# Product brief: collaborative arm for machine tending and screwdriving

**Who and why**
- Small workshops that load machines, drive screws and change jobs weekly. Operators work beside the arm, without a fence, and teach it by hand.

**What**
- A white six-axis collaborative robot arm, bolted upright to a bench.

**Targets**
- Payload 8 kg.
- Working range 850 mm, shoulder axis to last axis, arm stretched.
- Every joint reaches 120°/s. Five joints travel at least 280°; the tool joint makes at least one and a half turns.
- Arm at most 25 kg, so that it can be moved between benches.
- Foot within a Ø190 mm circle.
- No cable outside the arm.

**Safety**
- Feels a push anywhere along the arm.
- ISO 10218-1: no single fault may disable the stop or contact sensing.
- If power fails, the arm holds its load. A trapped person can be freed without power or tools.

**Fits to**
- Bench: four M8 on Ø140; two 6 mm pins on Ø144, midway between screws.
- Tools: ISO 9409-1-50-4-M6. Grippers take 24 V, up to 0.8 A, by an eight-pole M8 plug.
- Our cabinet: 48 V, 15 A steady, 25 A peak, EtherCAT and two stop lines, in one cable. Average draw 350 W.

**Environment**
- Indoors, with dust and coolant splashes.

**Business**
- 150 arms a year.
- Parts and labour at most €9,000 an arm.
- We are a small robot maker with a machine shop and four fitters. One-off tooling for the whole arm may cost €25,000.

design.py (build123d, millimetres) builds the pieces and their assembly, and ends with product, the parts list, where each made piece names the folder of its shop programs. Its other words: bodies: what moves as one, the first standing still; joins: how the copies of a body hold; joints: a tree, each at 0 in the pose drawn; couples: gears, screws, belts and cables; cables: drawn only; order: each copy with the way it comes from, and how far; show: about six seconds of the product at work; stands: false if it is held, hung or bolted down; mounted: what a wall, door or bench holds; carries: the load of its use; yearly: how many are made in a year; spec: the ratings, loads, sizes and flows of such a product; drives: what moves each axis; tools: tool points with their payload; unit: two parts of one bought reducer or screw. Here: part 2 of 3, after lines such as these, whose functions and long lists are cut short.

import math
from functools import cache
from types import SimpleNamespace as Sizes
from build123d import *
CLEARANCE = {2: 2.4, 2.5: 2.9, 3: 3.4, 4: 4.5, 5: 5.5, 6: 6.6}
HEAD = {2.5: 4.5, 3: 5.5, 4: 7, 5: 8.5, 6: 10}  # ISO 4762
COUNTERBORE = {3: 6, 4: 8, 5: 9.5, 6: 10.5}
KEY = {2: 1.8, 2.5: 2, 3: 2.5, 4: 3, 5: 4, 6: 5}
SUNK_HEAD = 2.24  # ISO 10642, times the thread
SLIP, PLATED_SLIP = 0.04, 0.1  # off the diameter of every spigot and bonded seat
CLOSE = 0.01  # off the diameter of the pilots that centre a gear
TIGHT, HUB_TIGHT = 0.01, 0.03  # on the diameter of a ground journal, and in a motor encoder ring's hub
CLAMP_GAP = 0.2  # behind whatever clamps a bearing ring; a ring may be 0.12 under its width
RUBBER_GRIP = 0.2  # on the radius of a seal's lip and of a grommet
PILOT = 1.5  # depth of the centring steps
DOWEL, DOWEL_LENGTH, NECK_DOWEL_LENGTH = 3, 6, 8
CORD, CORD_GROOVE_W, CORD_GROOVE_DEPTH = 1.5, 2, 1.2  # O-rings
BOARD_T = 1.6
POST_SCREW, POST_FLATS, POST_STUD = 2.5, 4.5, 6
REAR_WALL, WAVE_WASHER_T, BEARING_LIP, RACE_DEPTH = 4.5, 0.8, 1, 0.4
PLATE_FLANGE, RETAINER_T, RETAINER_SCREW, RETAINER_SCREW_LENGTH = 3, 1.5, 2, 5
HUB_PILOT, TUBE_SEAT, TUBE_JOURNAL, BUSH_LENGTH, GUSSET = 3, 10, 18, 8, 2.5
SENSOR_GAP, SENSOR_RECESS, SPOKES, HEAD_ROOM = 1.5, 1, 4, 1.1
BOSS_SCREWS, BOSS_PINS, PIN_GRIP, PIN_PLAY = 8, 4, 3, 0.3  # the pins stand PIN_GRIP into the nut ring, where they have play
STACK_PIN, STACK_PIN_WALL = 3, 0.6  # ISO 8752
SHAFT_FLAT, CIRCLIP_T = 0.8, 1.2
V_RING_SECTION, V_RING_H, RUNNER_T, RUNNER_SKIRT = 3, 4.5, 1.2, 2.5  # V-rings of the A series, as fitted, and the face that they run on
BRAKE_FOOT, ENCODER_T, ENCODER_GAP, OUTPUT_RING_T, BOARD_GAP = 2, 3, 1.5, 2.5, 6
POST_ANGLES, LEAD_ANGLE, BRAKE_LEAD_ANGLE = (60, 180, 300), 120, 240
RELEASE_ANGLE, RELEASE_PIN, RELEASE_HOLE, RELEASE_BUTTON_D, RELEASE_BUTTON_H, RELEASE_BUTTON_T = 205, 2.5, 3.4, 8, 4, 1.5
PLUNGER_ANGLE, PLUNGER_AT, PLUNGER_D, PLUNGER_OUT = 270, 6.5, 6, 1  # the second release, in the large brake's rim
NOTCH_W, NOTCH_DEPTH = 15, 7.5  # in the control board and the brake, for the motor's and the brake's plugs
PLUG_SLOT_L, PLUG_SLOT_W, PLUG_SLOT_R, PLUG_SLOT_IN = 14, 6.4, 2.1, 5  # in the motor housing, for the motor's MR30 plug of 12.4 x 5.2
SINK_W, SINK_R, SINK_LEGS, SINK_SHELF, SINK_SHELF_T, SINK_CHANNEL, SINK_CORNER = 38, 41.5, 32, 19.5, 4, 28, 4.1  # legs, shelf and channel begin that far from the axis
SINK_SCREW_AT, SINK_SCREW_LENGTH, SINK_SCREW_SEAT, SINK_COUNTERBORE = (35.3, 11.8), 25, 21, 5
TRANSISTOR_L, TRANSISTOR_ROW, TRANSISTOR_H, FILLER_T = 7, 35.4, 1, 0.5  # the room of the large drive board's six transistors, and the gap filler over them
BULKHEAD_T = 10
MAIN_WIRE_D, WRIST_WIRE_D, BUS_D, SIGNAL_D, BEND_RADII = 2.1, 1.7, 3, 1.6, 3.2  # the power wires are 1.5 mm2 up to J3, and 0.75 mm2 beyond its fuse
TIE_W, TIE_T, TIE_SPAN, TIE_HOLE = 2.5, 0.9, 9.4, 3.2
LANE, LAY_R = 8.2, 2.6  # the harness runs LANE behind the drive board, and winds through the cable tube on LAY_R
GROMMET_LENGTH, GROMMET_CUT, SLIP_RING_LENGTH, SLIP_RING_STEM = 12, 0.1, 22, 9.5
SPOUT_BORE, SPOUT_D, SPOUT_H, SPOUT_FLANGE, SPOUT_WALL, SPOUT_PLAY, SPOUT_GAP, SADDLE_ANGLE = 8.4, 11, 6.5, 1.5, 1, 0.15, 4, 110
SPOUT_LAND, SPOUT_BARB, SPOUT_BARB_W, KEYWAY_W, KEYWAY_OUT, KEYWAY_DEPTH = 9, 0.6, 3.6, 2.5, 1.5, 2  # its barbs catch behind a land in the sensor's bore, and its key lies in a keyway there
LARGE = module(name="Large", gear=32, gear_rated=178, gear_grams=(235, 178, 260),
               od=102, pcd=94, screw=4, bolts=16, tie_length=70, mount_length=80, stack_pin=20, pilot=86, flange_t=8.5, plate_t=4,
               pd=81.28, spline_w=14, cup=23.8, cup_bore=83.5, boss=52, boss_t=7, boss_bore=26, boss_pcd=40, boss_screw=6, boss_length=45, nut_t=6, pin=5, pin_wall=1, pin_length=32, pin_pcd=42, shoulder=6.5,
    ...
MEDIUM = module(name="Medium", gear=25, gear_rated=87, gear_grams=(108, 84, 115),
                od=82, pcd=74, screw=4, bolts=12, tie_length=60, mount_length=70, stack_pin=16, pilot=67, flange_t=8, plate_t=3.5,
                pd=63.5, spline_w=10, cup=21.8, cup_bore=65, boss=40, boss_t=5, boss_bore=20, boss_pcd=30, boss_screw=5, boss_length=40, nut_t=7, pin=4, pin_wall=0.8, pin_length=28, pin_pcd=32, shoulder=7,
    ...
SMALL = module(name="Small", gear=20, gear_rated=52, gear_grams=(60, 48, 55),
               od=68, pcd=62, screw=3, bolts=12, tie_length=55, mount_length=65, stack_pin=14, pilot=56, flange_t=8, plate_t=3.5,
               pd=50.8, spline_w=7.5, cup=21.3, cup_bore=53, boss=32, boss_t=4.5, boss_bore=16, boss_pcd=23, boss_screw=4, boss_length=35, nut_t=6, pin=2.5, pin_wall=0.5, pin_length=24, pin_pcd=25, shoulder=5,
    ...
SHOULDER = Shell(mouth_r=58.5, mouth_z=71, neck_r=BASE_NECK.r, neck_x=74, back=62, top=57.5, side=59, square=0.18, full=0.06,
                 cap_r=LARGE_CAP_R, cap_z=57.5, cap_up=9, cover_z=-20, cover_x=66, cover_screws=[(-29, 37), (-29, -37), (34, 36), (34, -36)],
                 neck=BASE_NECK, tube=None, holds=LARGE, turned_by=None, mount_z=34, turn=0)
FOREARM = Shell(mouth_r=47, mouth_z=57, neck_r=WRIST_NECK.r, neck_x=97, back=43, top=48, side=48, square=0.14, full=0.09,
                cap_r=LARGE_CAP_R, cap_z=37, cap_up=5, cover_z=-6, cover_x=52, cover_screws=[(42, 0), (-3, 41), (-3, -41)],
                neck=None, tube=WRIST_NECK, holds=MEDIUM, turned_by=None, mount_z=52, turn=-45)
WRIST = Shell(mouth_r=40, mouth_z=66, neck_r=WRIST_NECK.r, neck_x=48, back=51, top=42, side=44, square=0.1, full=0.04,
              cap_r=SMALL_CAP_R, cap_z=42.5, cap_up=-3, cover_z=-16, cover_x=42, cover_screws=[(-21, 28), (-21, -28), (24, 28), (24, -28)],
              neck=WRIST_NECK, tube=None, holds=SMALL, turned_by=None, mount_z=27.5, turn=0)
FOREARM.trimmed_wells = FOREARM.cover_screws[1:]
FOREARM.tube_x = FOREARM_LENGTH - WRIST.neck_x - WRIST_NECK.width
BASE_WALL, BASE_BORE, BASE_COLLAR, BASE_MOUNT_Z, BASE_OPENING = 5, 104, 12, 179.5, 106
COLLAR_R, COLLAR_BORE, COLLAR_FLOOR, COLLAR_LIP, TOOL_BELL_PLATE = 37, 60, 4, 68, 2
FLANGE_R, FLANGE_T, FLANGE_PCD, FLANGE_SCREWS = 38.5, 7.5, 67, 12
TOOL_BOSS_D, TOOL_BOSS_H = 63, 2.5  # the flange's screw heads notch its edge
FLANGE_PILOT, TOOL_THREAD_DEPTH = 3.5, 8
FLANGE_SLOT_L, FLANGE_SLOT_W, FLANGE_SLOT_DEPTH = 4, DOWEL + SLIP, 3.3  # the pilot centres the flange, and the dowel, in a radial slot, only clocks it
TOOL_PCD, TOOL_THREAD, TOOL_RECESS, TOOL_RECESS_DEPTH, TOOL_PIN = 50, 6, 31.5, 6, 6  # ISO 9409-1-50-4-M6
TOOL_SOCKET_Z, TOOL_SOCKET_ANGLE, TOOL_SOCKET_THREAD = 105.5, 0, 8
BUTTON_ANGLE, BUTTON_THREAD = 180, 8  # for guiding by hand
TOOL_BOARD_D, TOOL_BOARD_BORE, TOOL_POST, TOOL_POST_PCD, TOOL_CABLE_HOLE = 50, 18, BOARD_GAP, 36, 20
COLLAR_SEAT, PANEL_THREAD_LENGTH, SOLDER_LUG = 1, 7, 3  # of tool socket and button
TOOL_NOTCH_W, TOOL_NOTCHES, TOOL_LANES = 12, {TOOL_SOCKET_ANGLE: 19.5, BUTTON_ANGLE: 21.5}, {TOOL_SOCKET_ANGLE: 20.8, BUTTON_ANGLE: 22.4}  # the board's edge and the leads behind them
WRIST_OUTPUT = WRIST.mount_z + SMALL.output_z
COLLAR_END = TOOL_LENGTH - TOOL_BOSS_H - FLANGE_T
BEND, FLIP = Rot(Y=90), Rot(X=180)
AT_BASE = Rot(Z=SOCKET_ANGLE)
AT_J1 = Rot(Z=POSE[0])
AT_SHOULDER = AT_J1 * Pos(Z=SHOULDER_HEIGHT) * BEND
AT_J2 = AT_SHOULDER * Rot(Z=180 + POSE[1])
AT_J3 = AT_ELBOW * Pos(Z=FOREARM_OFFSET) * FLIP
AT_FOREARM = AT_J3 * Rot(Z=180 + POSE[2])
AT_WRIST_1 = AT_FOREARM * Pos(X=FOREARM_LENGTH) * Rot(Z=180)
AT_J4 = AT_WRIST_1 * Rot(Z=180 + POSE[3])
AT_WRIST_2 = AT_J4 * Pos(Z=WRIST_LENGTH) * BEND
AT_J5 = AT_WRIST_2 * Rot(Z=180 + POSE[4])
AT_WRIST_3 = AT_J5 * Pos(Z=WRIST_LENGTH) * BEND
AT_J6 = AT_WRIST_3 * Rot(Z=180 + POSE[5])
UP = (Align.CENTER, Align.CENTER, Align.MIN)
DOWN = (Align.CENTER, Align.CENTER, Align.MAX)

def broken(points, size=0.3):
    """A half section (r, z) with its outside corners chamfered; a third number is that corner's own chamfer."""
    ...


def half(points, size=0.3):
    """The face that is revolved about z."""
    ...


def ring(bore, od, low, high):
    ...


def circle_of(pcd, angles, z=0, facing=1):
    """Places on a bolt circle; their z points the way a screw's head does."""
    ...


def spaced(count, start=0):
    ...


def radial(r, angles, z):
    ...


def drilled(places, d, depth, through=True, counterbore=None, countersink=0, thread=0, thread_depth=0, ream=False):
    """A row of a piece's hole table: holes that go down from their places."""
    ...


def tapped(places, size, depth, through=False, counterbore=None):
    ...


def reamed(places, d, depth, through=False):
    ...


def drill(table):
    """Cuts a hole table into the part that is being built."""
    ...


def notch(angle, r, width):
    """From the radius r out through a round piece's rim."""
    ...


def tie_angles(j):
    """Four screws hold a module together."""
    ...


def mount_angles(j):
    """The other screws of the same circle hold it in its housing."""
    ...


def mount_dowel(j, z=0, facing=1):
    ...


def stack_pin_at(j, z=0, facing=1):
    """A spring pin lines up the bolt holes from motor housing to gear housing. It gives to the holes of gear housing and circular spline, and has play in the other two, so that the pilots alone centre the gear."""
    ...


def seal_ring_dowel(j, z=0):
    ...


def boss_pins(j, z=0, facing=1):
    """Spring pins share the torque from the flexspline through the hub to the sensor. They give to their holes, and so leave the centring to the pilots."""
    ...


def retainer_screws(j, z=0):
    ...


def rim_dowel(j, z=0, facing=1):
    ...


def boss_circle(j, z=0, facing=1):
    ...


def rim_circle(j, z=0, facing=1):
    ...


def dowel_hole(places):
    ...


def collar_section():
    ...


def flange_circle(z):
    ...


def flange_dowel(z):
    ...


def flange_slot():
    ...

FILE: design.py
def tool_posts(z):
    return circle_of(TOOL_POST_PCD, spaced(4, 0.5), z)


def on_collar(angle, sunk=COLLAR_SEAT):
    return radial(COLLAR_R - sunk, [angle], TOOL_SOCKET_Z - WRIST_OUTPUT)


def collar_holes():
    floor, top, wall = TOOL_BELL_PLATE + COLLAR_FLOOR, COLLAR_END - WRIST_OUTPUT, COLLAR_R - COLLAR_BORE / 2
    return [drilled(rim_circle(SMALL, floor), CLEARANCE[SMALL.rim_screw], COLLAR_FLOOR), reamed(rim_dowel(SMALL, TOOL_BELL_PLATE, -1), DOWEL, DOWEL_LENGTH / 2 - TOOL_BELL_PLATE + 0.3),
            tapped(tool_posts(floor), POST_SCREW, COLLAR_FLOOR, through=True), tapped(flange_circle(top), 3, 5), dowel_hole(flange_dowel(top)),
            tapped(on_collar(TOOL_SOCKET_ANGLE, 0), TOOL_SOCKET_THREAD, wall, through=True, counterbore=(13, COLLAR_SEAT)),
            tapped(on_collar(BUTTON_ANGLE, 0), BUTTON_THREAD, wall, through=True, counterbore=(13, COLLAR_SEAT))]


def make_collar():
    with BuildPart() as collar:
        revolve(half(collar_section()), Axis.Z)
        drill(collar_holes())
    return collar.part


def tool_flange_section():
    """z = 0 lies on the collar."""
    face, pilot = FLANGE_T + TOOL_BOSS_H, (COLLAR_BORE - SLIP) / 2
    return [(0, -FLANGE_PILOT), (pilot, -FLANGE_PILOT, 0.5), (pilot, 0), (FLANGE_R, 0, 0.5), (FLANGE_R, FLANGE_T, 0.8), (TOOL_BOSS_D / 2, FLANGE_T), (TOOL_BOSS_D / 2, face, 0.5),
            (TOOL_RECESS / 2, face, 0.5), (TOOL_RECESS / 2, face - TOOL_RECESS_DEPTH), (0, face - TOOL_RECESS_DEPTH)]


def tool_flange_holes():
    """The holes for a tool are blind, so that nothing reaches the board."""
    face = FLANGE_T + TOOL_BOSS_H
    return [drilled(flange_circle(face), CLEARANCE[3], face, counterbore=(COUNTERBORE[3], 3.5 + TOOL_BOSS_H)),
            tapped(circle_of(TOOL_PCD, spaced(4, 0.5), face), TOOL_THREAD, TOOL_THREAD_DEPTH), reamed(circle_of(TOOL_PCD, [0], face), TOOL_PIN, 7)]


def make_tool_flange():
    with BuildPart() as flange:
        revolve(half(tool_flange_section()), Axis.Z)
        drill(tool_flange_holes())
        with BuildSketch(Plane(flange_slot())):
            SlotOverall(FLANGE_SLOT_L, FLANGE_SLOT_W)
        extrude(amount=FLANGE_SLOT_DEPTH, mode=Mode.SUBTRACT)
    return flange.part


def make_tool_socket():
    """M8 socket, eight poles; z = 0 is the back of its collar."""
    with BuildPart() as socket:
        revolve(half([(0, -PANEL_THREAD_LENGTH), (TOOL_SOCKET_THREAD / 2, -PANEL_THREAD_LENGTH), (TOOL_SOCKET_THREAD / 2, 0), (6, 0), (6, 3.5, 0.6), (3.5, 3.5), (3.5, 1), (2.7, 1), (2.7, 3), (0, 3)]), Axis.Z)
        with Locations((0, 0, 3)):
            with PolarLocations(1.7, 8):
                Cylinder(0.35, 3, mode=Mode.SUBTRACT)
        with Locations((0, 0, -PANEL_THREAD_LENGTH)):
            with PolarLocations(1.7, 8):
                Cylinder(0.45, SOLDER_LUG, align=DOWN)
    return socket.part


def make_button():
    with BuildPart() as button:
        revolve(half([(0, -PANEL_THREAD_LENGTH), (BUTTON_THREAD / 2, -PANEL_THREAD_LENGTH), (BUTTON_THREAD / 2, 0), (5.5, 0), (5.5, 1.5, 0.6), (3.4, 1.5), (3.4, 1), (3.2, 1), (3.2, 2.2), (0, 2.2)]), Axis.Z)
        with Locations((0, 0, -PANEL_THREAD_LENGTH)):
            with GridLocations(0, 1.2, 1, 2):
                Box(1.6, 0.4, SOLDER_LUG, align=DOWN)
    return button.part


def make_tool_board():
    """Its notches leave room for the terminals and leads of tool socket and button."""
    with BuildPart() as board:
        Cylinder(TOOL_BOARD_D / 2, BOARD_T, align=UP)
        Hole(TOOL_BOARD_BORE / 2)
        with Locations(*tool_posts(0)):
            Hole(1.35)
        for angle, r in TOOL_NOTCHES.items():
            extrude(notch(angle, r, TOOL_NOTCH_W), amount=BOARD_T, mode=Mode.SUBTRACT)
    return board.part


# ================================================================ a joint module's made pieces
def motor_housing_section(j):
    """z = 0 is the mounting face."""
    can, bore, winding = (j.can - SLIP) / 2, (j.motor_od + SLIP) / 2, j.motor_od / 2 - 0.8
    lip, pocket, hub = j.ball_od / 2 - 1.2, j.rear_ball_z - WAVE_WASHER_T, (j.ball_hub - SLIP) / 2
    return [(lip, j.hub_z), (hub, j.hub_z), (hub, j.rear_z), (can - 0.3, j.rear_z, 0.6), (can - 0.3, -BULKHEAD_T - 1), (can, -BULKHEAD_T), (can, 0), (j.od / 2, 0),
            (j.od / 2, j.can_top), (j.pilot / 2, j.can_top), (j.pilot / 2, j.plate_z - CLAMP_GAP), (bore, j.plate_z - CLAMP_GAP, 0.5), (bore, j.stack_z), (winding, j.stack_z, 0),
            (winding, j.floor_z), (j.ball_od / 2, j.floor_z), (j.ball_od / 2, pocket), (lip, pocket)]


def posts(j, z, facing=-1):
    return circle_of(j.post_pcd, POST_ANGLES, z, facing)


def motor_housing_holes(j):
    return [drilled(circle_of(j.pcd, mount_angles(j), j.can_top), CLEARANCE[j.screw], j.can_top),
            tapped(circle_of(j.pcd, tie_angles(j), j.can_top), j.screw, j.can_top, through=True),
            reamed(mount_dowel(j, j.can_top), DOWEL, j.can_top, through=True), drilled(stack_pin_at(j, j.can_top), STACK_PIN + PIN_PLAY, j.can_top),
            tapped(posts(j, j.rear_z) + (sink_screws(at_sink(), 0) if j is LARGE else []), POST_SCREW, REAR_WALL, through=True)]


def plug_slot(j):
    """The motor comes with its plug on, which goes through here ahead of the stator and so clocks it; x is radial."""
    return Rot(Z=LEAD_ANGLE) * Pos(j.motor_od / 2 - PLUG_SLOT_IN, 0, j.rear_z)


def make_motor_housing(j):
    with BuildPart() as housing:
        revolve(half(motor_housing_section(j)), Axis.Z)
        with BuildSketch(Plane(plug_slot(j))):
            RectangleRounded(PLUG_SLOT_W, PLUG_SLOT_L, PLUG_SLOT_R)
        extrude(amount=REAR_WALL, mode=Mode.SUBTRACT)
        drill(motor_housing_holes(j))
    return housing.part


def at_sink():
    """On the large motor housing's rear face, with x through the motor's plug."""
    return Rot(Z=LEAD_ANGLE) * Pos(Z=LARGE.rear_z)


def sink_screws(frame, z):
    x, y = SINK_SCREW_AT
    return [frame * Pos(x, side * y, z) * FLIP for side in (1, -1)]


def sink_height():
    return LARGE.rear_z - LARGE.drive_z - BOARD_T - FILLER_T


def sink_step():
    """Inside this the shelf's underside is raised over the transistors."""
    return LARGE.bridge_r + TRANSISTOR_L / 2


def sink_outline():
    """A segment that passes the bulkhead's bore, with a channel for the motor's plug."""
    with BuildSketch() as outline:
        Circle(SINK_R)
        with Locations((SINK_SHELF, 0)):
            Rectangle(SINK_R, SINK_W, align=(Align.MIN, Align.CENTER), mode=Mode.INTERSECT)
        with Locations((SINK_CHANNEL, 0)):
            RectangleRounded(SINK_R, NOTCH_W, SINK_CORNER, align=(Align.MIN, Align.CENTER), mode=Mode.SUBTRACT)
    return outline.sketch


def sink_holes():
    return [drilled(sink_screws(Pos(), -sink_height()), CLEARANCE[POST_SCREW], sink_height(), counterbore=(SINK_COUNTERBORE, sink_height() - SINK_SCREW_SEAT))]


def make_heat_sink():
    """Its shelf covers the large drive board's power stage, and two legs lead the heat past the brake into the motor housing, which the casting holds; z = 0 lies on that housing."""
    low = -sink_height()
    with BuildPart() as sink:
        extrude(sink_outline(), amount=-low, dir=(0, 0, -1))
        with Locations((SINK_LEGS, 0, low + SINK_SHELF_T)):
            Box(SINK_R, 2 * SINK_W, -low, align=(Align.MAX, Align.CENTER, Align.MIN), mode=Mode.SUBTRACT)
        with Locations((sink_step(), 0, low)):
            Box(SINK_R, 2 * SINK_W, TRANSISTOR_H, align=(Align.MAX, Align.CENTER, Align.MIN), mode=Mode.SUBTRACT)
        drill(sink_holes())
    return sink.part


def make_gap_filler():
    """Dispensed on the heat sink, it cures soft against board and transistors, and doesn't bend the board; placed like the sink."""
    low = -sink_height() - FILLER_T
    with BuildPart() as filler:
        extrude(Pos(Z=low) * sink_outline(), amount=FILLER_T + TRANSISTOR_H, dir=(0, 0, 1))
        with Locations((sink_step(), 0, low + FILLER_T)):
            Box(SINK_R, 2 * SINK_W, TRANSISTOR_H, align=(Align.MIN, Align.CENTER, Align.MIN), mode=Mode.SUBTRACT)
        with Locations((LARGE.bridge_r, 0, low)):
            Box(TRANSISTOR_L - 0.8, TRANSISTOR_ROW, TRANSISTOR_H, align=UP, mode=Mode.SUBTRACT)
        with Locations(*sink_screws(Pos(), low)):
            Cylinder(SINK_COUNTERBORE / 2, 4 * FILLER_T, mode=Mode.SUBTRACT)
    return filler.part


def bearing_plate_section(j):
    """Heights as in the module. Its flange is bolted between motor housing and circular spline; one chucking gives the seats of the spline and of the shaft's fixed bearing."""
    seat, lip, pilot, cup = j.ball_od / 2, j.ball_od / 2 - 1.2, j.pilot / 2, j.pd / 2 + 0.6
    low, boss, boss_z, recess = j.front_ball_z - BEARING_LIP, min(j.retainer_d / 2 + 2, j.gap_d / 2 + 0.8), j.plate_z - 2, j.retainer_d / 2 + 0.3
    return [(lip, low), (j.ball_hub / 2 - 0.5, low), (j.ball_hub / 2 - 0.5, boss_z), (boss, boss_z), (boss, j.plate_z), (pilot - CLOSE / 2, j.plate_z), (pilot - CLOSE / 2, j.can_top), (j.od / 2, j.can_top),
            (j.od / 2, j.flange_t), (pilot, j.flange_t), (pilot, j.spline_z - CLAMP_GAP), (cup, j.spline_z - CLAMP_GAP), (cup, j.spline_z - 1), (recess, j.spline_z - 1),
            (recess, j.retainer_z - CLAMP_GAP), (seat, j.retainer_z - CLAMP_GAP), (seat, j.front_ball_z), (lip, j.front_ball_z)]


def bearing_plate_holes(j):
    floor = j.retainer_z - CLAMP_GAP
    return [drilled(circle_of(j.pcd, spaced(j.bolts), j.flange_t), CLEARANCE[j.screw], PLATE_FLANGE), drilled(stack_pin_at(j, j.flange_t), STACK_PIN + PIN_PLAY, PLATE_FLANGE),
            tapped(retainer_screws(j, floor), RETAINER_SCREW, floor - j.plate_z + 2, through=True)]


def make_bearing_plate(j):
    with BuildPart() as plate:
        revolve(half(bearing_plate_section(j)), Axis.Z)
        drill(bearing_plate_holes(j))
    return plate.part


def retainer_bore(j):
    return j.ball_od - 2.4


def retainer_holes(j):
    return [drilled(retainer_screws(j, RETAINER_T), CLEARANCE[RETAINER_SCREW], RETAINER_T, countersink=SUNK_HEAD * RETAINER_SCREW)]


def make_retainer(j):
    """It clamps the front bearing's outer ring, which so takes the gear's thrust both ways."""
    with BuildPart() as retainer:
        Cylinder(j.retainer_d / 2, RETAINER_T, align=UP)
        Hole(retainer_bore(j) / 2)
        drill(retainer_holes(j))
    return retainer.part


def shaft_end(j):
    return j.circlip_z + CIRCLIP_T + 0.3 + RUNNER_SKIRT


def motor_shaft_section(j):
    """Heights as in the module. The front journal takes the fixed bearing and the wave generator."""
    r, shoulder, seat, bore = (j.journal + TIGHT) / 2, j.journal / 2 + 1.1, (j.rotor_bore - SLIP) / 2, j.shaft_bore / 2
    rotor, front, slip = j.stack_z - 2, min(j.stack_z + j.stack + 1, j.front_ball_z - BEARING_LIP - 1), (j.journal - SLIP) / 2
    rear_seat, front_seat = j.rear_ball_z - 1, j.circlip_z - 1.5
    return [(bore, j.shaft_z), (slip, j.shaft_z), (slip, rear_seat - 0.5), (r, rear_seat), (r, j.floor_z), (shoulder, j.floor_z), (shoulder, rotor - 1.5), (seat + 1.5, rotor - 1.5), (seat + 1.5, rotor),
            (seat, rotor), (seat, front, 0.5), (shoulder, front), (shoulder, j.front_ball_z), (r, j.front_ball_z), (r, front_seat), (slip, front_seat + 0.5),
            (slip, j.circlip_z, 0), (j.circlip_d / 2, j.circlip_z), (j.circlip_d / 2, j.circlip_z + CIRCLIP_T + 0.1), (slip, j.circlip_z + CIRCLIP_T + 0.1, 0), (slip, shaft_end(j)),
            (bore - 0.25, shaft_end(j)), (bore - 0.25, j.shaft_z + BUSH_LENGTH, 0), (bore, j.shaft_z + BUSH_LENGTH)]


def shaft_flats(j):
    """From and to: one flat drives the brake's disc, the other the wave generator."""
    return [(j.shaft_z, j.rear_z - 6), (j.spline_z, shaft_end(j))]


def make_motor_shaft(j):
    with BuildPart() as shaft:
        revolve(half(motor_shaft_section(j)), Axis.Z)
        for low, high in shaft_flats(j):
            with Locations((j.journal / 2 - SHAFT_FLAT, 0, low)):
                Box(3, j.journal, high - low, align=(Align.MIN, Align.CENTER, Align.MIN), mode=Mode.SUBTRACT)
    return shaft.part


def runner_section(j):
    """z = 0 lies on the motor shaft's end. An A-series V-ring wants a flat face from 1 to 9 over its shaft's diameter."""
    bore, r = (j.tube + 1) / 2, (j.tube + 10) / 2
    return [(bore, 0, 0), (j.journal / 2, 0), (j.journal / 2, -RUNNER_SKIRT), (r, -RUNNER_SKIRT), (r, RUNNER_T), (bore, RUNNER_T, 0.2)]


def make_seal_runner(j):
    """A cap that is bonded over the shaft's end, flat and all."""
    with BuildPart() as runner:
        revolve(half(runner_section(j)), Axis.Z)
    return runner.part


def gear_housing_length(j):
    return j.clamp_z + 1 - j.gear_housing_z


def gear_housing_section(j):
    """z = 0 lies on the circular spline. A gusset backs the output bearing's ledge; the seal ring lies on a narrow heel outside the bolts."""
    top, seat, web = gear_housing_length(j), j.roller_z - j.gear_housing_z, j.cup_z + 1 - j.gear_housing_z
    heel = (j.pcd + CLEARANCE[j.screw]) / 2 + 0.3
    return [(j.pilot / 2, 0), (j.od / 2, 0), (j.od / 2, top, 0.1), (heel, top, 0), (heel - CLAMP_GAP, top - CLAMP_GAP), (j.roller_od / 2, top - CLAMP_GAP), (j.roller_od / 2, seat), (j.roller_lip / 2, seat),
            (j.roller_lip / 2, web, 0), (j.cup_bore / 2 - GUSSET, web), (j.cup_bore / 2, web - GUSSET), (j.cup_bore / 2, PILOT + 0.3), (j.pilot / 2, PILOT + 0.3)]


def through_bolts(j, top):
    return [drilled(circle_of(j.pcd, spaced(j.bolts), top), CLEARANCE[j.screw], top)]


def gear_housing_holes(j):
    top = gear_housing_length(j)
    return [*through_bolts(j, top), dowel_hole(seal_ring_dowel(j, top)), drilled(stack_pin_at(j, 0, -1), STACK_PIN, j.plate_z + j.stack_pin - j.gear_housing_z + 0.5, through=False)]


def make_gear_housing(j):
    with BuildPart() as housing:
        revolve(half(gear_housing_section(j)), Axis.Z)
        drill(gear_housing_holes(j))
    return housing.part


def seal_ring_section(j):
    """z = 0 lies on the gear housing's heel. It rocks on that like a strap clamp, so its step presses the output bearing's split outer ring shut whatever that ring's width."""
    top, step = j.clamp_t - 1, (j.roller_od - SLIP) / 2
    return [(j.seal_od / 2 - 1.5, -1), (step, -1), (step, 0), (j.od / 2, 0), (j.od / 2, top), (j.seal_od / 2, top, 0.5), (j.seal_od / 2, top - j.seal_w), (j.seal_od / 2 - 1.5, top - j.seal_w)]


def seal_ring_holes(j):
    return [*through_bolts(j, j.clamp_t - 1), reamed(seal_ring_dowel(j, j.clamp_t - 1), DOWEL, j.clamp_t - 1, through=True)]


def make_seal_ring(j):
    with BuildPart() as seal_ring:
        revolve(half(seal_ring_section(j)), Axis.Z)
        drill(seal_ring_holes(j))
    return seal_ring.part


def hub_length(j):
    return j.shoulder + j.roller_w - HUB_PILOT - CLAMP_GAP


def output_hub_section(j):
    """z = 0 lies on the flexspline's boss. It ends short of the torque sensor, so that the screws clamp the bearing's inner ring between the two."""
    pilot, seat, top = (j.boss_bore - CLOSE) / 2, j.roller_d / 2 - 0.005, hub_length(j)
    return [(j.tube / 2, -HUB_PILOT), (pilot, -HUB_PILOT), (pilot, 0), (j.boss / 2, 0), (j.seal_d / 2, 1.5), (j.seal_d / 2, j.shoulder), (seat, j.shoulder), (seat, top, 0.5),
            (j.tube_bore / 2, top), (j.tube_bore / 2, TUBE_SEAT - HUB_PILOT), (j.tube / 2, TUBE_SEAT - HUB_PILOT)]


def output_hub_holes(j):
    return [drilled(boss_circle(j, hub_length(j)), CLEARANCE[j.boss_screw], hub_length(j)), drilled(boss_pins(j, hub_length(j)), j.pin, hub_length(j))]


def make_output_hub(j):
    with BuildPart() as hub:
        revolve(half(output_hub_section(j)), Axis.Z)
        drill(output_hub_holes(j))
    return hub.part


def nut_ring_section(j):
    return ring(j.boss_bore, j.boss - 0.6, 0, j.nut_t)


def nut_ring_holes(j):
    return [tapped(boss_circle(j, j.nut_t), j.boss_screw, j.nut_t, through=True), drilled(boss_pins(j, j.nut_t), j.pin + PIN_PLAY, PIN_GRIP + 0.2, through=False)]


def make_nut_ring(j):
    """It sits loosely on the pins in the flexspline's cup, keeps them in, and takes the screws that come through sensor and hub."""
    with BuildPart() as nut_ring:
        revolve(half(nut_ring_section(j)), Axis.Z)
        drill(nut_ring_holes(j))
    return nut_ring.part


def groove_centre(j):
    """Radius and height of the full round that ends a torque sensor's groove. The spokes are rooted there, and the next link's tilt bends them, so it has no corner."""
    return j.window[0] - 0.5 + j.groove / 2, -j.sensor_t - j.groove / 2


def torque_sensor_section(j):
    """z = 0 is the rim's output face. The groove leaves the spokes as the only way from hub to rim; the rim is stepped back where it passes the module's screw heads."""
    rim, root, boss, pilot = (j.pilot - PLATED_SLIP) / 2, groove_centre(j)[0], j.seal_d / 2, j.roller_d / 2 - 0.01
    groove, bearing = -j.sensor_t - j.groove, j.clamp_z - j.output_z
    relief, heads = (j.pcd - HEAD[j.screw]) / 2 - HEAD_ROOM, j.front_z + j.screw + 0.5 - j.output_z
    behind, land = j.tube_bore / 2 + SPOUT_BARB + 0.2, -SENSOR_RECESS - SPOUT_LAND
    return [(j.tube_bore / 2, land, 0), (behind, land), (behind, bearing - HUB_PILOT), (pilot, bearing - HUB_PILOT, 0.5), (pilot, bearing), (boss, bearing, 0.6), (boss, groove, 0), (root, groove), (root, -j.sensor_t),
            (relief, -j.sensor_t), (relief, heads), (rim, heads + rim - relief), (rim, 0, 0.5), (j.window[1], 0), (j.window[1], -SENSOR_RECESS), (j.tube_bore / 2, -SENSOR_RECESS, 0.5)]


def sensor_window(j):
    """An arc slot between two spokes: the radius of its middle, its width, and half the angle between the centres of its ends."""
    middle, width = sum(j.window) / 2, j.window[1] - j.window[0]
    return middle, width, 180 / SPOKES - math.degrees(math.asin((j.spoke + width) / 2 / middle))


def boss_screw_seat(j):
    return j.output_z - SENSOR_RECESS - j.boss_screw


def boss_pin_z(j):
    return j.cup_z - j.boss_t - PIN_GRIP


def torque_sensor_holes(j):
    back = j.clamp_z - HUB_PILOT - j.output_z
    sunk = (COUNTERBORE[j.boss_screw], j.output_z - SENSOR_RECESS - boss_screw_seat(j))
    return [drilled(boss_circle(j, -SENSOR_RECESS), CLEARANCE[j.boss_screw], -back - SENSOR_RECESS, counterbore=sunk),
            tapped(rim_circle(j), j.rim_screw, j.sensor_t, through=True), dowel_hole(rim_dowel(j)),
            drilled(boss_pins(j, back, -1), j.pin, boss_pin_z(j) + j.pin_length - j.clamp_z + HUB_PILOT + 0.5, through=False)]


def make_torque_sensor(j):
    middle, width, sweep = sensor_window(j)
    with BuildPart() as sensor:
        with BuildSketch(Plane.XZ):
            Polygon(*broken(torque_sensor_section(j)), align=None)
            with Locations(groove_centre(j)):
                Circle(j.groove / 2, mode=Mode.SUBTRACT)
        revolve(axis=Axis.Z)
        with BuildSketch():
            for angle in spaced(SPOKES, 0.5):
                SlotArc(Edge.make_circle(middle, start_angle=angle - sweep, end_angle=angle + sweep), width - 0.2)
        extrude(amount=-j.sensor_t - 0.5, mode=Mode.SUBTRACT)
        with BuildSketch(Plane.XY.offset(-SENSOR_RECESS)):
            SlotOverall(j.tube_bore / 2 + KEYWAY_OUT, KEYWAY_W, align=(Align.MAX, Align.CENTER))
        extrude(amount=-KEYWAY_DEPTH, mode=Mode.SUBTRACT)
        drill(torque_sensor_holes(j))
    return sensor.part


def cable_tube_section(j):
    """z = 0 is its rear end."""
    r, seat, top = j.tube / 2, (j.tube - SLIP) / 2, j.tube_length
    return [(j.tube_bore / 2, 0), (seat, 0), (seat, TUBE_JOURNAL), (r, TUBE_JOURNAL + 0.5), (r, top - TUBE_SEAT - 1.5), (seat, top - TUBE_SEAT - 1), (seat, top), (j.tube_bore / 2, top, 0)]


def make_cable_tube(j):
    with BuildPart() as tube:
        revolve(half(cable_tube_section(j)), Axis.Z)
    return tube.part


def release_pin(j, z=0):
    return circle_of(2 * j.release_r, [RELEASE_ANGLE], z)


def round_board(j, d, bore):
    """With a hole for the pin that releases the brake."""
    with BuildPart() as board:
        Cylinder(d / 2, BOARD_T, align=UP)
        Hole(bore / 2)
        with Locations(*posts(j, 0, 1)):
            Hole(1.35)
        with Locations(*release_pin(j)):
            Hole(RELEASE_HOLE / 2)
    return board.part


def tie_holes(j):
    return [Pos(j.tie_r, side * TIE_SPAN / 2) for side in (1, -1)]

def make_drive_board(j):
    """Power stage; its top faces the control board, and its back carries the power plugs. It is cut back where a finger reaches the latches of the bus plugs."""
    with BuildPart() as board:
        add(round_board(j, j.board_d, j.tube + 2))
        with Locations(*tie_holes(j)):
            Hole(TIE_HOLE / 2)
        extrude(notch(0, j.bus_notch_r, j.bus_notch_w), amount=BOARD_T, mode=Mode.SUBTRACT)
    return board.part


def plug_notches(j, r):
    """Over the motor's and the brake's plugs; the large module's first one also passes the heat sink."""
    return notch(LEAD_ANGLE, r, j.lead_notch_w) + notch(BRAKE_LEAD_ANGLE, r, NOTCH_W)


def make_control_board(j):
    """Both processors, bus and bridge amplifiers; it lies between the two encoder rings, with a read head toward each."""
    with BuildPart() as board:
        add(round_board(j, j.control_d, j.tube + 1.2))
        extrude(plug_notches(j, j.control_d / 2 - NOTCH_DEPTH), amount=BOARD_T, mode=Mode.SUBTRACT)
    return board.part


# ================================================================ a joint module's bought pieces
def make_circular_spline(j):
    """The sets are not stock: they are ordered with a slim flange, a pilot on each face, these bolt circles and pin holes, and a large-bore wave generator; the fine teeth are drawn smooth"""
    teeth, pilot, w = 0.501 * j.pd, (j.pilot - CLOSE) / 2, j.spline_w
    with BuildPart() as spline:
        revolve(half([(teeth, 0, 0), (pilot, 0), (pilot, PILOT), (j.od / 2, PILOT), (j.od / 2, w - PILOT), (pilot, w - PILOT), (pilot, w), (teeth, w, 0)]), Axis.Z)
        with PolarLocations(j.pcd / 2, j.bolts):
            Hole(CLEARANCE[j.screw] / 2)
        with Locations(*stack_pin_at(j)):
            Hole(STACK_PIN / 2)
    return spline.part


def make_flexspline(j):
    r, t, top = 0.4965 * j.pd, 0.012 * j.pd, j.spline_w + j.cup
    with BuildPart() as cup:
        revolve(half([(r - 1.5 * t, 0), (r, 0), (r, j.spline_w), (r - t / 2, j.spline_w + t), (r - t / 2, top - 4 * t), (r - 4 * t, top - t / 2), (j.boss / 2, top - t / 2), (j.boss / 2, top),
                      (j.boss_bore / 2, top), (j.boss_bore / 2, top - j.boss_t), (j.boss / 2, top - j.boss_t), (j.boss / 2, top - 1.5 * t), (r - 4.5 * t, top - 1.5 * t), (r - 1.5 * t, top - 4.5 * t)], 0), Axis.Z)
        with Locations(*boss_circle(j)):
            Hole(CLEARANCE[j.boss_screw] / 2)
        with Locations(*boss_pins(j)):
            Hole(j.pin / 2)
    return cup.part


def flat_bore(j, less=0):
    """The D that fits a motor shaft's flat."""
    with BuildSketch() as bore:
        Circle((j.journal - less) / 2)
        with Locations((j.journal / 2 - SHAFT_FLAT + SLIP, 0)):
            Rectangle(3, j.journal, align=(Align.MIN, Align.CENTER), mode=Mode.SUBTRACT)
    return bore.sketch


def make_wave_generator(j):
    r, w, race, ball, hub = 0.475 * j.pd, j.spline_w, 0.41 * j.pd, 0.07 * j.pd, j.journal / 2 + 1.1
    with BuildPart() as plug:
        revolve(half([(0, j.retainer_z - j.spline_z), (hub, j.retainer_z - j.spline_z), (hub, 0.3), (r, 0.3), (r, w), (race + ball / 2, w), (race + ball / 2, w / 2), (race - ball / 2, w / 2), (race - ball / 2, w), (0, w)], 0), Axis.Z)
        with Locations((0, 0, w / 2)):
            with PolarLocations(race, 23):
                Cylinder(0.45 * ball, ball / 2, align=UP)  # the balls of its thin bearing
        extrude(flat_bore(j), amount=w, mode=Mode.SUBTRACT)
        with Locations((0, 0, 0.5)):
            Cylinder(j.journal / 2, 5, align=DOWN, mode=Mode.SUBTRACT)
    return plug.part


def make_roller_outer_ring(j):
    p, h, w = j.roller_pitch / 2 + 0.25, j.roller * 0.707, j.roller_w
    with BuildPart() as outer:
        revolve(half([(p, 0, 0), (j.roller_od / 2, 0), (j.roller_od / 2, w), (p, w, 0), (p, w / 2 + h), (p + h, w / 2), (p, w / 2 - h)], 0.5), Axis.Z)
    return outer.part


def make_roller_inner_ring(j):
    """The crossed rollers are drawn as one ridge on it"""
    p, h, w = j.roller_pitch / 2, j.roller * 0.707, j.roller_w
    with BuildPart() as inner:
        revolve(half([(j.roller_d / 2, 0), (p - 0.25, 0, 0), (p - 0.25, w / 2 - h), (p, w / 2 - h), (p + h, w / 2, 0), (p, w / 2 + h), (p - 0.25, w / 2 + h), (p - 0.25, w, 0), (j.roller_d / 2, w)], 0.5), Axis.Z)
    return inner.part


def ball_race(j):
    return j.journal / 2 + 0.16 * (j.ball_od - j.journal)


def raceway(j, gap=0):
    """From the rear across the inner ring's groove."""
    r, middle, wide = ball_race(j) + gap, j.ball_w / 2, j.ball_w / 5
    return [(r, middle - wide, 0), (r - RACE_DEPTH, middle - wide / 3, 0), (r - RACE_DEPTH, middle + wide / 3, 0), (r, middle + wide, 0)]


def make_ball_inner_ring(j):
    with BuildPart() as inner:
        revolve(half([(j.journal / 2, 0), (ball_race(j), 0), *raceway(j), (ball_race(j), j.ball_w), (j.journal / 2, j.ball_w)]), Axis.Z)
    return inner.part


def make_ball_outer_ring(j):
    """Its balls and seals are drawn as part of it"""
    seal, land, w = ball_race(j) + 0.03, j.ball_od / 2 - 1.3, j.ball_w
    with BuildPart() as outer:
        revolve(half([(seal, 0.3, 0), (land, 0.3), (land, 0, 0), (j.ball_od / 2, 0), (j.ball_od / 2, w), (land, w, 0), (land, w - 0.3), (seal, w - 0.3, 0), *raceway(j, 0.03)[::-1]]), Axis.Z)
    return outer.part


def make_stator(j):
    with BuildPart() as stack:
        revolve(half(ring(j.gap_d, j.motor_od, 0, j.stack)), Axis.Z)
        with PolarLocations(j.gap_d / 2, 18):
            Box(2.4, 1.2, j.stack, align=UP, mode=Mode.SUBTRACT)  # slot mouths between the teeth
    return stack.part


def make_windings(j):
    inner, outer = j.gap_d + 2.6, j.motor_od - 3.6
    with BuildPart() as windings:
        for low, crown in ((-j.overhang, -j.overhang), (j.stack, j.stack + j.overhang)):
            revolve(half([(r, z, 1.2 * (z == crown)) for r, z in ring(inner, outer, low, low + j.overhang)]), Axis.Z)
            with Locations((0, 0, crown)):
                with PolarLocations((inner + outer) / 4, 18, 10):
                    Box(outer - inner, 0.9, j.overhang, mode=Mode.SUBTRACT)  # between the coils
    return windings.part


def make_rotor(j):
    r = j.gap_d / 2 - 0.6
    with BuildPart() as rotor:
        revolve(half(ring(j.rotor_bore, 2 * r, -2, j.stack + 1)), Axis.Z)
        with PolarLocations(r, 16):
            Box(4, 0.5, 3 * j.stack, mode=Mode.SUBTRACT)  # between the magnets
    return rotor.part


def release_pin_end(j):
    return j.drive_z - j.release_out + RELEASE_BUTTON_T


def at_plunger(out=0):
    """On the face of the plunger in the large brake's rim."""
    return radial(LARGE.brake_d / 2 + PLUNGER_OUT + out, [PLUNGER_ANGLE], -PLUNGER_AT)[0]


def make_brake(j):
    """Magnet body, armature and back plate; z = 0 lies on the motor housing. Without power, a push on the pin that stands through the boards lifts the armature off the disc,
    and the springs shut it again as soon as the thumb lets go. The large one also has a cone plunger in its rim that does the same."""
    bore, hub, disc, h = j.journal / 2 + 1, j.hub_z - j.rear_z - 0.3, j.brake_disc / 2 + 0.5, j.brake_h
    with BuildPart() as brake:
        revolve(half([(j.ball_hub / 2, 0), (j.brake_d / 2, 0), (j.brake_d / 2, -h), (bore + 2, -h), (bore + 2, 1.5 - h, 0), (disc, 1.5 - h), (disc, 3.7 - h), (bore, 3.7 - h, 0), (bore, hub, 0), (j.ball_hub / 2, hub)]), Axis.Z)
        with BuildSketch(Plane.XY.offset(-BRAKE_FOOT)):
            with Locations(*circle_of(j.post_pcd - 7, POST_ANGLES)):
                SlotOverall(30, 7, align=(Align.MIN, Align.CENTER))
        extrude(amount=-h, mode=Mode.SUBTRACT)
        extrude(plug_notches(j, j.notch_r), amount=-h, mode=Mode.SUBTRACT)
        with Locations(*release_pin(j, -h)):
            Cylinder(RELEASE_PIN / 2, j.brake_z - release_pin_end(j), align=DOWN)
        if j is LARGE:
            with Locations(at_plunger()):
                Cylinder(PLUNGER_D / 2, 2 * PLUNGER_OUT, align=DOWN)
                Cylinder(POST_SCREW / 2, POST_STUD + 1, align=DOWN, mode=Mode.SUBTRACT)
        with Locations(*posts(j, 0, 1)):
            Hole(CLEARANCE[POST_SCREW] / 2)
    return brake.part


def make_release_button():
    """z = 0 lies on the pin's end."""
    r, bore, depth = RELEASE_BUTTON_D / 2, RELEASE_PIN / 2, RELEASE_BUTTON_H - RELEASE_BUTTON_T
    with BuildPart() as button:
        revolve(half([(0, 0), (bore, 0), (bore, depth), (bore + 1.3, depth), (r, 0), (r, -RELEASE_BUTTON_T, 0.5), (0, -RELEASE_BUTTON_T)]), Axis.Z)
    return button.part


def make_brake_disc(j):
    h, hub = j.brake_h, j.journal / 2 + 2.5
    with BuildPart() as disc:
        revolve(half([(0, -h), (hub, -h), (hub, 1.6 - h), (j.brake_disc / 2, 1.6 - h), (j.brake_disc / 2, 3.6 - h), (0, 3.6 - h)], 0), Axis.Z)
        extrude(flat_bore(j), amount=-h, mode=Mode.SUBTRACT)
    return disc.part


def make_motor_encoder_ring(j):
    """Its steel hub is pressed on, clocked by the shaft's flat, and can be pulled off; its lip stops on the shaft's end and keeps the bush in."""
    with BuildPart() as magnet:
        revolve(half(ring(j.shaft_bore - 0.8, j.encoder_d, 0, ENCODER_T), 0.2), Axis.Z)
        extrude(Pos(Z=j.shaft_z - j.motor_ring_z) * flat_bore(j, SLIP + HUB_TIGHT), amount=ENCODER_T, mode=Mode.SUBTRACT)
    return magnet.part


def make_output_encoder_ring(j):
    """Its steel hub slides along the cable tube onto a feeler gauge of 0.5 that lies on the read head, and is bonded there with a medium-strength retaining compound, so it can be pulled off."""
    with BuildPart() as magnet:
        revolve(half(ring(j.tube, j.encoder_d, 0, OUTPUT_RING_T)), Axis.Z)
    return magnet.part


def make_bush(j):
    """It steadies the cable tube's free end in the motor shaft."""
    with BuildPart() as bush:
        revolve(half(ring(j.tube + 0.06, j.shaft_bore + 0.02, 0, BUSH_LENGTH), 0.2), Axis.Z)
    return bush.part


def make_wave_washer(j):
    """It is 2 high when free, and is drawn flat at its fitted height"""
    with BuildPart() as washer:
        revolve(half(ring(j.ball_od - 3.6, j.ball_od - 0.3, 0, WAVE_WASHER_T), 0), Axis.Z)
    return washer.part


def make_lip_seal(j):
    r, lip, w = j.seal_od / 2, j.seal_d / 2 - RUBBER_GRIP, j.seal_w
    with BuildPart() as seal:
        revolve(half([(r - 1.2, 0, 0), (r, 0), (r, w), (lip + 0.8, w, 0), (lip, 1.6), (lip, 1, 0), (lip + 1.2, 1, 0), (lip + 1.8, w - 1.2), (r - 1.2, w - 1.2)]), Axis.Z)
    return seal.part


def make_v_ring(j):
    """It grips the cable tube, and its lip runs on the seal runner at z = 0, which keeps the grease from brake and encoders."""
    r, bore, lip = j.tube / 2, j.tube / 2 - RUBBER_GRIP, j.tube / 2 + V_RING_SECTION
    with BuildPart() as seal:
        revolve(half([(bore, 1.3), (r + 0.8, 1.3), (lip - 0.6, -RUBBER_GRIP), (lip, -RUBBER_GRIP), (r + 1.4, 1.9), (lip, 1.9), (lip, 2.6), (r + 1.6, V_RING_H), (bore, V_RING_H)], 0), Axis.Z)
    return seal.part


def make_circlip(j):
    r = j.circlip_d / 2
    with BuildPart() as clip:
        with BuildSketch():
            with Locations((0.5, 0)):
                Circle(r + 2.2)
            with Locations((-r - 2, 2.6), (-r - 2, -2.6)):
                Circle(1.9)
                Circle(0.8, mode=Mode.SUBTRACT)
            Circle(r, mode=Mode.SUBTRACT)
            Rectangle(2 * r, 1.2, align=(Align.MAX, Align.CENTER), mode=Mode.SUBTRACT)
        extrude(amount=CIRCLIP_T)
    return clip.part


def make_grommet(j):
    """It is bonded into the cable tube's rear end after the plugs have passed the bare bore; its knife cut opens for the harness, and is shut once it is in."""
    r = j.tube_bore / 2
    with BuildPart() as sleeve:
        revolve(half([(r - 1, -GROMMET_LENGTH), (r + RUBBER_GRIP, -GROMMET_LENGTH), (r + RUBBER_GRIP, 0), (r + 1.4, 0), (r + 1.4, 0.8), (r - 1, 0.8)]), Axis.Z)
        Box(j.tube_bore, GROMMET_CUT, 3 * GROMMET_LENGTH, align=(Align.MIN, Align.CENTER, Align.CENTER), mode=Mode.SUBTRACT)
    return sleeve.part


def make_spout(j):
    """The harness's anchor on the turning side, which lines sensor and hub as far as the cable tube; z = 0 lies on the sensor. Its gap passes the wires one by one and lets it spring in;
    two barbs keep it there, a key keeps it from turning, and the wires are tied into its saddle."""
    r, bore, saddle = j.tube_bore / 2 - SPOUT_PLAY, SPOUT_BORE / 2, SPOUT_D / 2
    catch = -SPOUT_LAND - 0.1
    low, rim = j.tube_z + j.tube_length + 0.5 - j.output_z + SENSOR_RECESS, r + KEYWAY_OUT + 0.8
    with BuildPart() as spout:
        revolve(half([(r - SPOUT_WALL, low), (r, low), (r, 0), (rim, 0), (rim, SPOUT_FLANGE), (bore, SPOUT_FLANGE), (bore, 0.5), (r - SPOUT_WALL, -0.5)]), Axis.Z)
        barb, sweep = half([(r - 0.5, catch - 2), (r - 0.1, catch - 2), (r + SPOUT_BARB, catch - 0.3), (r + SPOUT_BARB, catch), (r - 0.5, catch)], 0), math.degrees(SPOUT_BARB_W / r)
        for angle in (90, 270):
            revolve(Rot(Z=angle - sweep / 2) * barb, Axis.Z, sweep)
        with Locations((0.5 - r, 0, 0)):
            Box(KEYWAY_OUT, KEYWAY_W - 2 * SPOUT_PLAY, KEYWAY_DEPTH - 0.3, align=(Align.MAX, Align.CENTER, Align.MAX))
        tongue = half([(bore, 1), (saddle, 1), (saddle, SPOUT_H - 1.2), (saddle + 0.8, SPOUT_H - 1.2), (saddle + 0.8, SPOUT_H), (bore, SPOUT_H)])
        revolve(Rot(Z=180 - SADDLE_ANGLE / 2) * tongue, Axis.Z, SADDLE_ANGLE)
        Box(j.tube_bore, SPOUT_GAP, -3 * low, align=(Align.MIN, Align.CENTER, Align.CENTER), mode=Mode.SUBTRACT)
    return spout.part


def make_spout_tie():
    """Round the saddle and the wires together. Drawn without its head"""
    bore, flat = SPOUT_D / 2 - 0.02, BUS_D / 2
    with BuildPart() as tie:
        with BuildSketch():
            for more, mode in ((TIE_T, Mode.ADD), (0, Mode.SUBTRACT)):
                with BuildSketch(mode=mode) as loop:
                    Circle(bore + more)
                    with Locations((flat + more, 0)):
                        Rectangle(SPOUT_D, 2 * SPOUT_D, align=(Align.MIN, Align.CENTER), mode=Mode.SUBTRACT)
                    fillet(loop.vertices().group_by(Axis.X)[-1], flat + more)
        extrude(amount=TIE_W)
    return tie.part


def make_cable_tie():
    """It holds the harness to a drive board, so that the twist stays off that board's plugs; z = 0 is the board's underside. Drawn square and without its head"""
    wide, high = TIE_SPAN - TIE_T, BOARD_T + LANE + BUS_D / 2
    with BuildPart() as tie:
        with BuildSketch(Plane.YZ):
            with Locations((0, BOARD_T - high / 2)):
                RectangleRounded(wide + 2 * TIE_T, high + 2 * TIE_T, TIE_T + 0.5)
                RectangleRounded(wide, high, 0.5, mode=Mode.SUBTRACT)
        extrude(amount=TIE_W / 2, both=True)
    return tie.part


def make_slip_ring_case():
    """It sits in J6's cable tube in place of the grommet; z = 0 is the tube's rear end."""
    r, stem = (SMALL.tube_bore - SLIP) / 2, SLIP_RING_STEM / 2 + 0.05
    with BuildPart() as case:
        revolve(half([(stem, -0.8), (r + 1.4, -0.8), (r + 1.4, 0), (r, 0), (r, SLIP_RING_LENGTH), (0, SLIP_RING_LENGTH), (0, SLIP_RING_LENGTH - 2), (stem + 0.3, SLIP_RING_LENGTH - 2), (stem + 0.3, 1), (stem, 1)]), Axis.Z)
    return case.part


def make_slip_ring_stem():
    """Its leads, tied to the drive board, keep it from turning."""
    r = SLIP_RING_STEM / 2
    with BuildPart() as stem:
        revolve(half([(0, -1), (r, -1), (r, 1.05), (r + 0.3, 1.05), (r + 0.3, SLIP_RING_LENGTH - 2.05), (0, SLIP_RING_LENGTH - 2.05)]), Axis.Z)
    return stem.part


def make_gauge():
    """With its silicone cover. Each opposite pair makes one full bridge; only the lead from the two bridges is drawn"""
    with BuildPart() as gauge:
        Box(3.6, 3, 0.8, align=UP)
    return gauge.part


# ================================================================ fasteners
def make_screw(size, length):
    """ISO 4762."""
    with BuildPart() as screw:
        revolve(half([(0, -length), (size / 2, -length), (size / 2, 0), (HEAD[size] / 2, 0, 0), (HEAD[size] / 2, size), (0, size)], size / 10), Axis.Z)
        with BuildSketch(Plane.XY.offset(size)):
            RegularPolygon(KEY[size] / 2, 6, major_radius=False)
        extrude(amount=-0.55 * size, mode=Mode.SUBTRACT)
    return screw.part


def make_sunk_screw(size, length):
    """ISO 10642."""
    with BuildPart() as screw:
        revolve(half([(0, -length), (size / 2, -length), (size / 2, (1 - SUNK_HEAD) * size / 2), (SUNK_HEAD * size / 2, 0), (0, 0)], size / 10), Axis.Z)
        with BuildSketch():
            RegularPolygon((KEY[size] - 0.5) / 2, 6, major_radius=False)
        extrude(amount=-0.44 * size, mode=Mode.SUBTRACT)
    return screw.part


def make_earth_nut():
    """ISO 4032 M4."""
    with BuildPart() as nut:
        with BuildSketch():
            RegularPolygon(3.5, 6, major_radius=False)
            Circle(2, mode=Mode.SUBTRACT)
        extrude(amount=3.2)
    return nut.part


def make_dowel(length):
    """ISO 2338."""
    with BuildPart() as dowel:
        revolve(half(ring(0, DOWEL, 0, length)), Axis.Z)
    return dowel.part


def make_spring_pin(d, wall, length):
    """ISO 8752, as fitted; its slot lies in the line of the load."""
    r, bore = d / 2, d / 2 - wall
    with BuildPart() as pin:
        revolve(half([(bore, 0), (r - wall / 2, 0), (r, wall), (r, length - wall), (r - wall / 2, length), (bore, length)], 0), Axis.Z)
        Box(0.12 * d, d, length, align=(Align.CENTER, Align.MIN, Align.MIN), mode=Mode.SUBTRACT)
    return pin.part


def make_torque_pin(j):
    return make_spring_pin(j.pin, j.pin_wall, j.pin_length)


def make_stack_pin(j):
    return make_spring_pin(STACK_PIN, STACK_PIN_WALL, j.stack_pin)


def post_depth(length):
    return min(length - 2, 6)


def make_post(length):
    """Hexagon standoff; z = 0 is its foot, with the stud below."""
    with BuildPart() as post:
        with BuildSketch():
            RegularPolygon(POST_FLATS / 2, 6, major_radius=False)
        extrude(amount=length)
        Cylinder(POST_SCREW / 2, POST_STUD, align=DOWN)
        with Locations((0, 0, length)):
            Cylinder(POST_SCREW / 2, post_depth(length), align=DOWN, mode=Mode.SUBTRACT)
    return post.part


def cord_bore(n):
    """The stock size that is stretched a little onto the groove's floor."""
    return math.floor(n.spigot - 2 * CORD_GROOVE_DEPTH)


def make_o_ring(n):
    with BuildPart() as o_ring:
        Torus((cord_bore(n) + CORD) / 2, CORD / 2)
    return o_ring.part


# ================================================================ where every copy stands, and the order of assembly
LINKS = ("base", "shoulder", "upper arm", "forearm", "wrist link 1", "wrist link 2", "tool")
PLACES, BODIES, JOINS = {}, {link: [] for link in LINKS}, []


def joint(k, j, case, output, mount_z, sense=1):
    """A joint's module; with a sense of -1 it sits in the link that it moves."""
    housed_in, turns = LINKS[k:k + 2][::sense]
    return Sizes(k=k, name=f"J{k + 1}", j=j, case=case * Pos(Z=mount_z), output=output * Pos(Z=mount_z), housed_in=housed_in, turns=turns, sense=sense, rotor=f"J{k + 1} rotor")


JOINTS = J1, J2, J3, J4, J5, J6 = [
    joint(0, LARGE, AT_BASE, AT_J1, BASE_MOUNT_Z), joint(1, LARGE, AT_SHOULDER, AT_J2, SHOULDER.mount_z), joint(2, MEDIUM, AT_FOREARM * Rot(Z=FOREARM.turn), AT_J3, FOREARM.mount_z, -1),
    joint(3, SMALL, AT_WRIST_1, AT_J4, WRIST.mount_z), joint(4, SMALL, AT_WRIST_2, AT_J5, WRIST.mount_z), joint(5, SMALL, AT_WRIST_3, AT_J6, WRIST.mount_z)]


def fit(piece, body, frame, places=(Pos(),)):
    """Stands copies of a piece on a body, at places in a frame, and gives their names."""
    first = len(PLACES.setdefault(piece, []))
    PLACES[piece] += [frame * place for place in places]
    names = [f"{piece}-{k + 1}" for k in range(first, len(PLACES[piece]))]
    BODIES.setdefault(body, []).extend(names)
    return names


def join(copies, to, how):
    JOINS.extend([name, to[0], how] for name in copies)
    return copies


def spot(frame, x=0, y=0, z=0):
    return [round(v, 4) for v in (frame * Pos(x, y, z)).position]


def axis_of(frame, side=1):
    return [round(side * v, 7) for v in frame.z_axis.direction]


def put(copies, frame, side, travel):
    """A step of the order: the copies come along the frame's z, from one side."""
    return {"put": copies, "from": axis_of(frame, side), "travel": travel}


def stretched(copies):
    return {"put": copies, "in_place": "opened"}


def screws(size, length):
    return f"Screw M{size}x{length}"


def control_size(j):
    return "Large" if j is LARGE else "Small"


def bearing_rings(m, z):
    inner = join(fit(f"Bearing {m.j.ball} inner ring", m.rotor, m.case * Pos(Z=z)), m.shaft, "press")
    return inner + fit(f"Bearing {m.j.ball} outer ring", m.housed_in, m.case * Pos(Z=z))


def rotor_steps(m):
    """The motor shaft with all that goes into the motor on it."""
    j, at = m.j, m.case
    on = lambda piece, z=0: fit(piece, m.rotor, at * Pos(Z=z))
    m.shaft = on(f"{j.name} motor shaft")
    m.magnets = join(on(f"{j.name} rotor", j.stack_z), m.shaft, "glue")
    return [{"put": m.shaft}, put(m.magnets, at, 1, 70), put(join(on(f"Bush {j.tube}", j.shaft_z), m.shaft, "press"), at, -1, 12), put(bearing_rings(m, j.rear_ball_z), at, -1, 35)]


def output_steps(m):
    """Output bearing, torque sensor, flexspline and cable tube in the gear housing; pilots centre the stack, and the spring pins are then driven in from the cup.
    The sensor gets its dowel first, with its rim on the anvil, so that no pressing force goes through its spokes or the bearing."""
    j, at = m.j, m.case
    fixed = lambda piece, z: fit(f"{j.name} {piece}", m.housed_in, at * Pos(Z=z))
    turning = lambda piece, z: fit(f"{j.name} {piece}", m.turns, m.output * Pos(Z=z))
    housing, seal_ring, hub, m.sensor = fixed("gear housing", j.gear_housing_z), fixed("seal ring", j.clamp_z + 1), turning("output hub", j.cup_z), turning("torque sensor", j.output_z)
    m.flexspline, m.tube = turning("flexspline", j.spline_z), join(turning("cable tube", j.tube_z), hub, "glue")
    gauges = fit("Strain gauge", m.turns, m.output, circle_of(sum(j.window), spaced(SPOKES), j.output_z - SENSOR_RECESS))
    pins = fit(f"{j.name} torque pin", m.turns, m.output, boss_pins(j, boss_pin_z(j)))
    for part in (m.flexspline, hub, m.sensor):
        join(pins, part, "press")
    dowel = fit("Dowel", m.housed_in, at, seal_ring_dowel(j, j.clamp_z + 1 - DOWEL_LENGTH / 2))
    sensor_dowel = fit("Dowel", m.turns, m.output, rim_dowel(j, j.output_z - DOWEL_LENGTH / 2))
    sensor = {"group": f"{m.name} sensor", "steps": [{"put": m.sensor}, put(join(sensor_dowel, m.sensor, "press"), at, 1, 10), put(join(gauges, m.sensor, "glue"), at, 1, 5)]}
    stack_pin = fit(f"{j.name} stack pin", m.housed_in, at, stack_pin_at(j, j.plate_z))
    return [{"put": housing}, put(join(dowel, housing, "press"), at, 1, 10), put(join(stack_pin, housing, "press"), at, -1, 10),
            put(fixed("roller bearing outer ring", j.roller_z) + turning("roller bearing inner ring", j.roller_z), at, 1, 20),
            put(seal_ring, at, 1, 10), put(join(fixed("lip seal", j.front_z - j.seal_w), seal_ring, "press"), at, 1, 10),
            put(hub, at, -1, 50), sensor, put([f"@{m.name} sensor"], at, 1, 20),
            put(m.flexspline, at, -1, 45), put(pins, at, -1, 70), put(turning("nut ring", j.cup_z - j.boss_t - j.nut_t), at, -1, 40),
            put(fit(screws(j.boss_screw, j.boss_length), m.turns, m.output, boss_circle(j, boss_screw_seat(j))), at, 1, 55),
            put(m.tube, at, -1, 50), stretched(join(fit(f"V-ring {j.tube}", m.turns, m.output * Pos(Z=shaft_end(j) + RUNNER_T)), m.tube, "press")),
            put(join(fixed("circular spline", j.spline_z), stack_pin, "press"), at, -1, 90)]


def sink_steps(m):
    """The heat sink goes on with paste under its legs; the drive board then beds into the wet filler."""
    at = m.case * at_sink()
    sink = fit("Heat sink", m.housed_in, at)
    return [put(sink, at, -1, 40), put(fit(screws(POST_SCREW, SINK_SCREW_LENGTH), m.housed_in, at, sink_screws(Pos(), -SINK_SCREW_SEAT)), at, -1, 40),
            {"put": join(fit("Gap filler", m.housed_in, at), sink, "glue"), "in_place": "poured"}]


def rear_steps(m):
    """Brake, encoders and boards, stacked on three posts; the motor's and the brake's plugs then go in through the notches."""
    j, at = m.j, m.case
    fixed = lambda piece, z: fit(piece, m.housed_in, at * Pos(Z=z))
    on_posts = lambda piece, z: put(fit(piece, m.housed_in, at, posts(j, z)), at, -1, 25)
    brake = fixed(f"{j.name} brake", j.rear_z) + fit(f"{j.name} brake disc", m.rotor, at * Pos(Z=j.rear_z))
    motor_ring = fit(f"Motor encoder ring {j.encoder_d}", m.rotor, at * Pos(Z=j.motor_ring_z))
    output_ring = fit(f"Output encoder ring {j.encoder_d}", m.turns, m.output * Pos(Z=j.tube_z))
    m.drive_board = fixed(f"{j.name} drive board", j.drive_z)
    slip_ring = join(fit("Slip ring case", m.turns, m.output * Pos(Z=j.tube_z)), m.tube, "glue") + fixed("Slip ring stem", j.tube_z) if m is J6 else []
    button = [] if m is J1 else [put(join(fit("Release button", m.housed_in, at, release_pin(j, release_pin_end(j))), brake, "press"), at, -1, 10)]
    return [put(brake, at, -1, 35), on_posts(f"Standoff {j.post}", j.rear_z - BRAKE_FOOT), put(join(motor_ring, m.shaft, "press"), at, -1, 15),
            put(fixed(f"{control_size(j)} control board", j.control_z), at, -1, 30), put(join(output_ring, m.tube, "glue"), at, -1, 15), *[put(slip_ring, at, -1, 35)] * bool(slip_ring),
            on_posts(f"Standoff {BOARD_GAP}", j.control_z), *(sink_steps(m) if j is LARGE else []), put(m.drive_board, at, -1, 20), on_posts(screws(POST_SCREW, 5), j.drive_z), *button]


def module_steps(m, housing, seam, mouth):
    """A joint's module is built on the bench, goes into its housing through the mouth, and is bolted to the bulkhead."""
    j, at = m.j, m.case
    fixed = lambda piece, z=0: fit(piece, m.housed_in, at * Pos(Z=z))
    bolts = lambda length, angles: put(fit(screws(j.screw, length), m.housed_in, at, circle_of(j.pcd, angles, j.front_z)), at, 1, length + 15)
    can = fixed(f"{j.name} motor housing")
    m.stator = join(fixed(f"{j.name} stator", j.stack_z), can, "glue")
    m.wave_generator = fit(f"{j.name} wave generator", m.rotor, at * Pos(Z=j.spline_z))
    bench = [{"put": can}, put(m.stator + fixed(f"{j.name} windings", j.stack_z), at, 1, 50),
             put(fixed(f"Wave washer {j.ball_od}", j.rear_ball_z - WAVE_WASHER_T), at, 1, 60),
             {"group": m.rotor, "steps": rotor_steps(m)}, put([f"@{m.rotor}"], at, 1, 75),
             put(fixed(f"{j.name} bearing plate"), at, 1, 35), put(bearing_rings(m, j.front_ball_z), at, 1, 35), put(fixed(f"Bearing retainer {j.ball_od}", j.retainer_z), at, 1, 25),
             put(fit(f"Sunk screw M{RETAINER_SCREW}x{RETAINER_SCREW_LENGTH}", m.housed_in, at, retainer_screws(j, j.retainer_z + RETAINER_T)), at, 1, 25),
             put(join(m.wave_generator, m.shaft, "press"), at, 1, 25), stretched(fit(f"Circlip {j.journal}", m.rotor, at * Pos(Z=j.circlip_z))),
             put(join(fit(f"Seal runner {j.journal}", m.rotor, at * Pos(Z=shaft_end(j))), m.shaft, "glue"), at, 1, 10),
             {"group": f"{m.name} output", "steps": output_steps(m)}, put([f"@{m.name} output"], at, 1, 100),
             bolts(j.tie_length, tie_angles(j)), *rear_steps(m)]
    dowel = join(fit("Dowel", m.housed_in, at, mount_dowel(j, -DOWEL_LENGTH / 2)), housing, "press")
    return [put(dowel, at, 1, 70), {"group": f"{m.name} module", "steps": bench}, put([f"@{m.name} module"], at, 1, 140),
            bolts(j.mount_length, mount_angles(j)), put(join(fixed(f"{seam} seam ring", mouth), housing, "glue"), at, 1, 60)]
